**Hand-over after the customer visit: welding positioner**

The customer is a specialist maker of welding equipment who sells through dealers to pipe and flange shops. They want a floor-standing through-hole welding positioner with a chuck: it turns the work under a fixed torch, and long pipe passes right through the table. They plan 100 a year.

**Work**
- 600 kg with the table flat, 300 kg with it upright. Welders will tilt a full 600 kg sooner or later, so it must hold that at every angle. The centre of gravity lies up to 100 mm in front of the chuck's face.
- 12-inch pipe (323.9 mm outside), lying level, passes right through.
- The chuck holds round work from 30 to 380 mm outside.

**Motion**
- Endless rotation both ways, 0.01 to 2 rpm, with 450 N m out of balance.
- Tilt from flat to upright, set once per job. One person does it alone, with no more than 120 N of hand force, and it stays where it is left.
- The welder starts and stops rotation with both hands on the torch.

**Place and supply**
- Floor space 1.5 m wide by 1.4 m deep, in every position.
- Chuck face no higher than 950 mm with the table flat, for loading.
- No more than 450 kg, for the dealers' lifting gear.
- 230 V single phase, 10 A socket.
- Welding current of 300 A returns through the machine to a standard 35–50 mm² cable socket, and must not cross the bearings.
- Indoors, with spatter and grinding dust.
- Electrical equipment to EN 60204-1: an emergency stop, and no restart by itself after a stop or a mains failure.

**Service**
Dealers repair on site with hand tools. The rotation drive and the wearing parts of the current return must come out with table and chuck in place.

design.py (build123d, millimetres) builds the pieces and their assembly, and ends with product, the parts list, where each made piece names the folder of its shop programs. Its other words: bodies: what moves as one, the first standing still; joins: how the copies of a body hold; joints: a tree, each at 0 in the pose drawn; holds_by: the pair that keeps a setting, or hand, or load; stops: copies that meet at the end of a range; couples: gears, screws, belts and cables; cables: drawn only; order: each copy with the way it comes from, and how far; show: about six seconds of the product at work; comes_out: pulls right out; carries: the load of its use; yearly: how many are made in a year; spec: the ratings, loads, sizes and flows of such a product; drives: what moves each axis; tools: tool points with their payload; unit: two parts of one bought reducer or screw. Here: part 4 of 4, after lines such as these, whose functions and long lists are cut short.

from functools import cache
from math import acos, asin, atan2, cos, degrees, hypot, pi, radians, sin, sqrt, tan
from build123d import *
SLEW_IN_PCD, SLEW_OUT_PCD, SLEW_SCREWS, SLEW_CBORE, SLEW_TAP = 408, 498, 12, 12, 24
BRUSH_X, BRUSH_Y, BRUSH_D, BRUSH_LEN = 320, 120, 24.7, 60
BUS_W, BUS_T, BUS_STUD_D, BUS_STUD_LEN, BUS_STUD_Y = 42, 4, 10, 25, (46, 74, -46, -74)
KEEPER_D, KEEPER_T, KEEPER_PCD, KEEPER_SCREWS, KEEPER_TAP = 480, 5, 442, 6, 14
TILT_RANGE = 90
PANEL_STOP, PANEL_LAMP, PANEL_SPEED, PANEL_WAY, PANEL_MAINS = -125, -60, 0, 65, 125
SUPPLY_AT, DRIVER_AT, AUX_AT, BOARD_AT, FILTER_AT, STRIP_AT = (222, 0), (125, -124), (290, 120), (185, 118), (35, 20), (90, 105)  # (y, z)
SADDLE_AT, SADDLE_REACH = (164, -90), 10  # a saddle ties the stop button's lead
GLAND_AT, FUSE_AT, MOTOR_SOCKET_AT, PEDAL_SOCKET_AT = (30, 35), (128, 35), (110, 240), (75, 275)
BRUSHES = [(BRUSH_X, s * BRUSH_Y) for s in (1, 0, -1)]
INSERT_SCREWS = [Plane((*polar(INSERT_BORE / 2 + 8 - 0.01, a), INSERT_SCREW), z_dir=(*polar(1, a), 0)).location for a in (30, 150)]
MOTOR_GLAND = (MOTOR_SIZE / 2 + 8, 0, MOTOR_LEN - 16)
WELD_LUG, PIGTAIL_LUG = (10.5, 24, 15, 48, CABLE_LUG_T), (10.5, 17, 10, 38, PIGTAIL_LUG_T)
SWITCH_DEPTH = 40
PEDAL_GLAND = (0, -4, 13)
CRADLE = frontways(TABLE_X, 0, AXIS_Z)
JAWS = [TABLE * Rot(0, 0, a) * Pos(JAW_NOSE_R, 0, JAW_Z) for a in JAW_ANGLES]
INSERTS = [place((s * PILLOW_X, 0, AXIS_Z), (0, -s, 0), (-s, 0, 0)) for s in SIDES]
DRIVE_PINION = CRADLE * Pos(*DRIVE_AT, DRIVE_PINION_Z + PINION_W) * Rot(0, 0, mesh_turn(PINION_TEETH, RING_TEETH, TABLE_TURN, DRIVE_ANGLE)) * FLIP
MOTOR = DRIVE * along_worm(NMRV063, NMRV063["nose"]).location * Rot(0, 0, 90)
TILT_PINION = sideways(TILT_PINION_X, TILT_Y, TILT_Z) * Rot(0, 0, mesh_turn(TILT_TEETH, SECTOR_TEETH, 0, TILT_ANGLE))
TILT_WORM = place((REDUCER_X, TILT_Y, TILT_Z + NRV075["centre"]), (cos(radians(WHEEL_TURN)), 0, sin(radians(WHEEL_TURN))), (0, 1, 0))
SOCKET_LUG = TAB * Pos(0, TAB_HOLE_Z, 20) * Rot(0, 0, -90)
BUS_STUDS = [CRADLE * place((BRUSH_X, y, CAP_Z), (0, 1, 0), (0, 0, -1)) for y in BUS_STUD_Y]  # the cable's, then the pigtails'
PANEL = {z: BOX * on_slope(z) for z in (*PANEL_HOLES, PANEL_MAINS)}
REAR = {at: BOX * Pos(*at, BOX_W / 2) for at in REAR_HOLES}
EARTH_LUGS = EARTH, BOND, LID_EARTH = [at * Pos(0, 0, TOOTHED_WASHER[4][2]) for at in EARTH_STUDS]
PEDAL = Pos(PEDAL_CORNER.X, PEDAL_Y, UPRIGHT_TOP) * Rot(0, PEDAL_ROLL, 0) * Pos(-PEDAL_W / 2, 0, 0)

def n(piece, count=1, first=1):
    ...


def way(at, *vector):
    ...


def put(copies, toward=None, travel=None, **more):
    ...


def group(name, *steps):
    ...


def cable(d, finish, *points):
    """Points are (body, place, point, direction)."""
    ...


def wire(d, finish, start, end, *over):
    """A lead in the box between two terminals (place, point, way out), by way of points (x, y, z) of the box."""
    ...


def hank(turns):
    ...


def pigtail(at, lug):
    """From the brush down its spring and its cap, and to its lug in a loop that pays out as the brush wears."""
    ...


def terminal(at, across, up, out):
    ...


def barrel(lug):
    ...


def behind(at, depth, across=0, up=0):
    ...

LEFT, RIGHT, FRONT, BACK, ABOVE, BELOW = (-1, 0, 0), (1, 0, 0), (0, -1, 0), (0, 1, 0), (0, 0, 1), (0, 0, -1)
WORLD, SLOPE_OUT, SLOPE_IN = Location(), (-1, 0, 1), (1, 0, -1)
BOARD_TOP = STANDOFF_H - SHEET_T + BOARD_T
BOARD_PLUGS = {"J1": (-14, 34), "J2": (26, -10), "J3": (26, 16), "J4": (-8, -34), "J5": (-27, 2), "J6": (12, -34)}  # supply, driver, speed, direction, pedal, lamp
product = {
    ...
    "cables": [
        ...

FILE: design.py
        wire(2.5, "green plastic", terminal(STRIP_AT, 17, -6, 16), barrel(LID_EARTH), (60, 90, 94), (126, 48, -14), (148, 92, 80), (148, 155, 140)),
        wire(2.5, "green plastic", terminal(STRIP_AT, 22, 0, 16), behind(REAR[MOTOR_SOCKET_AT], 12, 6), (66, 104, 88), (112, 200, 120)),
        wire(2.5, "brown plastic", terminal(STRIP_AT, -28, 6, 16), behind(REAR[FUSE_AT], 32, -3), (70, 85, 118)),
        wire(2.5, "brown plastic", behind(REAR[FUSE_AT], 32, 3), behind(PANEL[PANEL_STOP], 47.5, 8, -10), (132, 70, 100), (70, 92, -30), (12, 125, -78),
             (10, SADDLE_AT[0], SADDLE_AT[1] + SADDLE_REACH), (12, 205, -84), (110, 228, -94), (92, 208, -144), (50, 245, -125)),
        wire(2.5, "brown plastic", behind(PANEL[PANEL_STOP], 47.5, -8, -10), behind(PANEL[PANEL_MAINS], SWITCH_DEPTH, 6, -15), (68, 254, -90), (74, 244, 0), (76, 256, 95)),
        wire(2.5, "blue plastic", terminal(STRIP_AT, -17, 6, 16), behind(PANEL[PANEL_MAINS], SWITCH_DEPTH, -6, -15), (62, 110, 124), (138, 178, 86), (138, 228, 132), (72, 235, 132)),
        wire(2.5, "brown plastic", behind(PANEL[PANEL_MAINS], SWITCH_DEPTH, 6, 15), terminal(FILTER_AT, -12, -8, 29), (56, 262, 112), (148, 220, 64), (80, 70, 45)),
        wire(2.5, "blue plastic", behind(PANEL[PANEL_MAINS], SWITCH_DEPTH, -6, 15), terminal(FILTER_AT, -12, 8, 29), (54, 262, 124), (148, 224, 88), (72, 76, 48)),
        wire(4.5, "grey plastic", terminal(FILTER_AT, 12, 8, 29), terminal(AUX_AT, 12, -25, 28), (72, 75, 25), (72, 225, 92)),  # live and neutral
        wire(2.5, "brown plastic", terminal(FILTER_AT, 12, -8, 29), terminal(SUPPLY_AT, -44, -98, 28), (70, 76, 30)),
        wire(2.5, "blue plastic", terminal(FILTER_AT, 4, 8, 29), terminal(SUPPLY_AT, -32, -98, 28), (60, 84, 24)),
        wire(2.5, "red plastic", terminal(SUPPLY_AT, 44, -98, 28), terminal(DRIVER_AT, 8, -47, 107), (100, 105, -62), (135, 85, -105)),  # 80 V, 1.5 mm2
        wire(2.5, "black plastic", terminal(SUPPLY_AT, 30, -98, 28), terminal(DRIVER_AT, 8, -41, 107), (100, 112, -52), (139, 91, -102)),
        wire(6, "grey plastic", terminal(DRIVER_AT, 8, -20, 107), behind(REAR[MOTOR_SOCKET_AT], 12), (142, 118, -90), (120, 215, 70)),  # motor phases
        wire(2, "red plastic", terminal(AUX_AT, -12, -25, 28), behind(PANEL[PANEL_STOP], 47.5, -8, 10), (52, 274, 100), (118, 204, -10), (56, 270, -62), (50, 274, -95)),  # 12 V
        wire(2, "red plastic", behind(PANEL[PANEL_STOP], 47.5, 8, 10), terminal(BOARD_AT, *BOARD_PLUGS["J1"], BOARD_TOP), (44, 262, -115), (60, 232, -55), (128, 198, -16), (40, 220, 120)),
        wire(2, "black plastic", terminal(AUX_AT, -18, -25, 28), terminal(BOARD_AT, BOARD_PLUGS["J1"][0] + 2, BOARD_PLUGS["J1"][1], BOARD_TOP), (46, 242, 135)),
        wire(4, "grey plastic", terminal(BOARD_AT, *BOARD_PLUGS["J2"], BOARD_TOP), terminal(DRIVER_AT, 8, 32, 107), (100, 172, 50), (140, 160, -95)),  # step, direction, 5 V
        wire(3.5, "grey plastic", terminal(BOARD_AT, *BOARD_PLUGS["J3"], BOARD_TOP), behind(PANEL[PANEL_SPEED], 15.5), (96, 134, 20), (62, 254, 16)),
        wire(3, "grey plastic", terminal(BOARD_AT, *BOARD_PLUGS["J4"], BOARD_TOP), behind(PANEL[PANEL_WAY], 26), (60, 142, 120), (110, 142, 34), (64, 262, 72)),
        wire(3, "grey plastic", terminal(BOARD_AT, *BOARD_PLUGS["J5"], BOARD_TOP), behind(REAR[PEDAL_SOCKET_AT], 12), (62, 228, 138)),
        wire(3, "grey plastic", terminal(BOARD_AT, *BOARD_PLUGS["J6"], BOARD_TOP), behind(PANEL[PANEL_LAMP], 18), (82, 124, 64), (120, 166, -48), (70, 260, -42)),
        cable(8, "black rubber", ("frame", REAR[MOTOR_SOCKET_AT], (0, 0, 40), ABOVE), ("frame", WORLD, (-570, 300, 440), RIGHT), ("frame", WORLD, (-460, 255, 470), (1, -0.5, 0.4)),
              ("cradle", CRADLE, (-300, 150, -125), (1, 0.4, 0)), ("cradle", MOTOR, MOTOR_GLAND, LEFT)),
        cable(5, "black rubber", ("frame", PEDAL, PEDAL_GLAND, FRONT), ("frame", PEDAL, (30, -30, 24), (1, 0, 0.3)), *hank(2), ("frame", PEDAL, (70, 22, 52), (0, 1, 0)),
              ("frame", PEDAL, (25, 80, 72), (-0.6, 1, -0.2)), ("frame", WORLD, (-526, 60, 572), (0, 1, -0.3)), ("frame", WORLD, (-530, 200, 540), (0, 1, -0.2)),
              ("frame", WORLD, (-575, 275, 490), (-1, 0, -0.5)), ("frame", REAR[PEDAL_SOCKET_AT], (0, 0, 40), BELOW)),
        *map(pigtail, BRUSHES, BUS_STUDS[1:]),
        cable(13, "black rubber", ("cradle", BUS_STUDS[0], (0, -WELD_LUG[3], WELD_LUG[2] / 2), FRONT), ("cradle", CRADLE, (BRUSH_X - 95, BUS_STUD_Y[0], -45), BELOW),
              ("frame", WORLD, (222, 190, 390), (0, 0, -1)), ("frame", SOCKET_LUG, (0, -WELD_LUG[3], WELD_LUG[2] / 2), BACK)),
    ],
    "order": [
        put(n("Support block", 4)),
        put(["Foot bolt-1", "Foot bolt-3"], path=[[0, 0, -40], [-120, 0, 0]]), put(["Foot bolt-2", "Foot bolt-4"], path=[[0, 0, -40], [0, -120, 0]]),
        group("frame",
              put(n("Base rail", 2)), put(n("Rail cap", 4), ABOVE, 80), put(n("Foot", 4), BELOW, 40), put("Low cross tube-1", ABOVE, 80), put(n("Post", 4), ABOVE, 60),
              put(n("Cross tube", 2), ABOVE, 400), put(n("Cap plate", 2), ABOVE, 40), put(n("Side plate", 2), ABOVE, 400), put(n("Gusset", 2), ABOVE, 400),
              put("Socket tab-1", BACK, 30)),
        put("@frame", ABOVE, 80), put(n("Foot washer", 4), ABOVE, 40), put(n("Foot nut", 4), ABOVE, 40),
        put("Welding socket-1", LEFT, 70), put("Welding socket nut-1", RIGHT, 50), put("Cable lug-2", RIGHT, 30), put("Terminal washer-5", RIGHT, 30), put("Terminal nut-5", RIGHT, 30),
        put(n("Box hanger", 4), LEFT, 40),

        group("left cheek", put("Left cheek-1"), put("Trunnion boss-1", LEFT, 30), put("Left trunnion-1", LEFT, 60)),
        group("right cheek", put("Right cheek-1"), put("Trunnion boss-2", RIGHT, 30), put("Right trunnion-1", RIGHT, 60)),
        group("drive shaft", put("Drive shaft-1"), put(n("Long key", 2), way(DRIVE_PINION, 1, 0, 0), 20)),
        group("drive", put(["Drive reducer-1", "Drive worm wheel-1", "Drive worm-1"]), put(["Stepper motor-1", "Stepper rotor-1"], way(MOTOR, 0, 0, 1), 60),
              put(n("Motor screw", 4), way(MOTOR, 0, 0, 1), 140), put("Drive plate-1", FRONT, 20), put(n("Drive reducer screw", 4), FRONT, 50),
              put("@drive shaft", FRONT, 140), put("End washer-2", BACK, 40), put("Spring washer-2", BACK, 40), put("End screw-2", BACK, 40),
              put("Pinion-1", FRONT, 90), put("End washer-1", FRONT, 40), put("Spring washer-1", FRONT, 40), put("End screw-1", FRONT, 50)),
        group("bus bar", put("Bus bar-1"), put(n("Bus stud", 4), FRONT, 40)),
        *(group(f"{half} guard", put(f"Gear guard-{k + 1}"), put(n("Guard lug", 3, 3 * k + 1), BACK, 20)) for k, half in enumerate(("lower", "upper"))),
        group("sector", put("Sector-1"), put("Tilt scale-1", RIGHT, 20), put(n("Scale screw", 2), RIGHT, 20)),
        group("cradle",
              put("Cradle front-1"), put("Bearing seat-1", FRONT, 40), put("Bore sleeve-1", BACK, 40), put(n("Cradle wall", 2), BACK, 120), put(n("Cradle rib", 4), BACK, 120),
              put(["@left cheek"], BACK, 120), put(["@right cheek"], BACK, 120), put("Cradle back-1", BACK, 40),
              put(["Slewing inner ring-1", "Slewing gear ring-1"], FRONT, 80), put(n("Ring screw", SLEW_SCREWS), FRONT, 90),
              put("@lower guard", FRONT, 100), put("@upper guard", FRONT, 100), put(n("Guard screw", 6), FRONT, 110),
              put("Table-1", FRONT, 30), put(n("Table screw", SLEW_SCREWS), FRONT, 50),
              put("@drive", BACK, 220), put(n("Plate washer", 4), BACK, 140), put(n("Plate screw", 4), BACK, 160),
              put(n("Brush holder", 3), BACK, 200), put(n("Holder screw", 6), BACK, 130), put(n("Carbon brush", 3), BACK, 210), put(n("Brush spring", 3), BACK, 150),
              put("@bus bar", BACK, 90), put(n("Brush cap", 3), BACK, 100), put(["Cable lug-1", *n("Pigtail lug", 3)], BACK, 80), put(n("Terminal washer", 4), BACK, 80), put(n("Terminal nut", 4), BACK, 80),
              put("Sector spacer-1", BACK, 100), put("@sector", BACK, 100), put(n("Sector dowel", 2), RIGHT, 70), put(n("Sector screw", 4), RIGHT, 80),
              put(["Pillow block-1", "Pillow insert-1"], LEFT, 70), put(["Pillow block-2", "Pillow insert-2"], RIGHT, 70),
              *(put(f"Set screw-{2 * k + j + 1}", way(at * screw, 0, 0, 1), 40) for k, at in enumerate(INSERTS) for j, screw in enumerate(INSERT_SCREWS))),
        put("@cradle", ABOVE, 450), put(n("Pillow washer", 4), ABOVE, 100), put(n("Pillow screw", 4), ABOVE, 130), put("Pillow cap-1", RIGHT, 40),

        group("tilt shaft", put("Bearing flange-1"), put(["Bearing outer ring-1", "Bearing inner ring-1"], RIGHT, 30), put("Tilt shaft-1", LEFT, 160),
              put("Shaft spacer-1", RIGHT, 140), put("Long key-3", way(TILT_PINION, 1, 0, 0), 60)),
        group("tilt drive",
              put("Bracket back-1"), put("Bracket side-1", FRONT, 30), put("Bracket rib-1", FRONT, 200), put("Bearing plate-1", BACK, 30), put("Stop lug-1", LEFT, 30),
              put(n("Reducer shim", 4), BACK, 200), put(["Tilt reducer-1", "Tilt worm wheel-1", "Tilt worm-1"], BACK, 200),
              put(n("Tilt reducer screw", 2), path=[[0, 27, 0], [0, 0, -60]]), put(n("Tilt reducer screw", 2, 3), path=[[0, 27, 0], [0, 0, 60]]),
              put("@tilt shaft", LEFT, 150), put(n("Flange screw", 4), LEFT, 70), put("End washer-3", RIGHT, 20), put("Spring washer-3", RIGHT, 20), put("End screw-3", RIGHT, 40),
              put("Short key-1", way(TILT_WORM, 1, 0, 0), 80), put("Handwheel-1", BACK, 70), put("End washer-4", BACK, 90), put("Spring washer-4", BACK, 90), put("End screw-4", BACK, 110)),
        put("@tilt drive", RIGHT, 200), put(n("Bracket dowel", 2), RIGHT, 100), put(n("Bracket washer", 4), RIGHT, 80), put(n("Bracket screw", 4), RIGHT, 100),
        put("Pointer-1", ABOVE, 120), put(n("Pointer screw", 2), ABOVE, 60),

        group("chuck",
              put("Chuck body-1"), put("Scroll-1", BACK, 90), put(n("Grease nipple", 2), BACK, 70), put("Retaining ring-1", BACK, 70), put(n("Retaining screw", KEEPER_SCREWS), BACK, 80),
              put(n("Chuck handle", 3), BACK, 70), put(n("Handle screw", 6), BACK, 80),
              *(put(f"{name}-1", way(at, 1, 0, 0), 130) for name, at in zip(("First jaw", "Second jaw", "Third jaw"), JAWS))),  # the scroll is turned to draw them in
        put("@chuck", FRONT, 60), put(n("Chuck screw", 6), FRONT, 150),

        group("box",
              put("Box tray-1"), put(n("Clinch nut", 2), RIGHT, 20), put(n("Clinch nut", 2, 3), SLOPE_IN, 20), put([*n("Standoff", 4), *n("Unit stud", 4), *n("Earth stud", 2)], RIGHT, 20),
              put("Box near side-1", FRONT, 20), put("Box far side-1", BACK, 20), put(n("Rubber foot", 4), BELOW, 20),
              put("Box handle-1", ABOVE, 20), put(n("Box handle screw", 2), ABOVE, 70), put(n("Box handle nut", 2), path=[[0, 0, -40], [-180, 0, 0]]),
              put(["Power supply-1", "Stepper driver-1", "Auxiliary supply-1", "Terminal strip-1", "Cable saddle-1"], LEFT, 200), put("Mains filter-1", path=[[-15, 0, 0], [0, 0, 15], [-200, 0, 0]]),
              put([*n("Large unit screw", 4), *n("Small unit screw", 2), *n("Driver screw", 3)], RIGHT, 20), put(n("Unit nut", 7), LEFT, 200), put("Pulse board-1", LEFT, 200), put(n("Board screw", 4), LEFT, 200),
              put(n("Earth washer", 2), LEFT, 200), put(n("Earth lug", 2), LEFT, 200), put(n("Earth nut", 2), LEFT, 200),
              put(["Cord gland-1", "Fuse holder-1", "Motor socket-1", "Pedal socket-1"], BACK, 50),
              put(["Gland nut-1", "Panel nut-1", "Motor socket nut-1", "Pedal socket nut-1"], path=[[0, -35, 0], [0, 0, 15], [-200, 0, 0]])),
        put("@box", LEFT, 60), put("Frame earth lug-1", LEFT, 200), put(n("Hanger washer", 4), LEFT, 200), put(n("Hanger screw", 4), LEFT, 200),
        group("panel",
              put("Box panel-1"), put("Earth stud-3", LEFT, 20), put("Earth washer-3", RIGHT, 20), put("Earth lug-3", RIGHT, 20), put("Earth nut-3", RIGHT, 20),
              put(["Stop button-1", "Stop mushroom-1"], SLOPE_OUT, 40), put("Stop contact block-1", SLOPE_IN, 30),
              put(["Run lamp-1", "Direction switch-1", "Mains switch-1"], SLOPE_OUT, 40), put(["Lamp nut-1", "Panel nut-2"], SLOPE_IN, 40),
              put("Speed potentiometer-1", SLOPE_IN, 30), put("Speed dial-1", SLOPE_OUT, 30), put("Potentiometer nut-1", SLOPE_OUT, 30), put("Speed knob-1", SLOPE_OUT, 30)),
        put("@panel", LEFT, 180), put(n("Panel screw", 2), LEFT, 20), put(n("Panel screw", 2, 3), SLOPE_OUT, 20),
        put(["Motor plug-1", "Pedal plug-1"], BACK, 30), put(["Pedal base-1", "Pedal treadle-1"], way(PEDAL, 0, -1, 0), 200), put("Mains plug-1", FRONT, 200),
    ],
    "show": [
        {"move": {"scroll": 720}, "seconds": 1.5}, {"move": {"rotation": 120}, "seconds": 1.5, "steady": True},
        {"move": {"tilt": 45, "rotation": 200}, "seconds": 1.5}, {"move": {"tilt": TILT_RANGE, "rotation": 360}, "seconds": 2},
    ],
    "carries": [{"on": ["Chuck body-1"], "newtons": 2940}],
    "spec": {"grams": 350000, "volts": 230, "watts": 500, "loads": [{"joint": "handwheel", "newton_metres": 18}]},
}
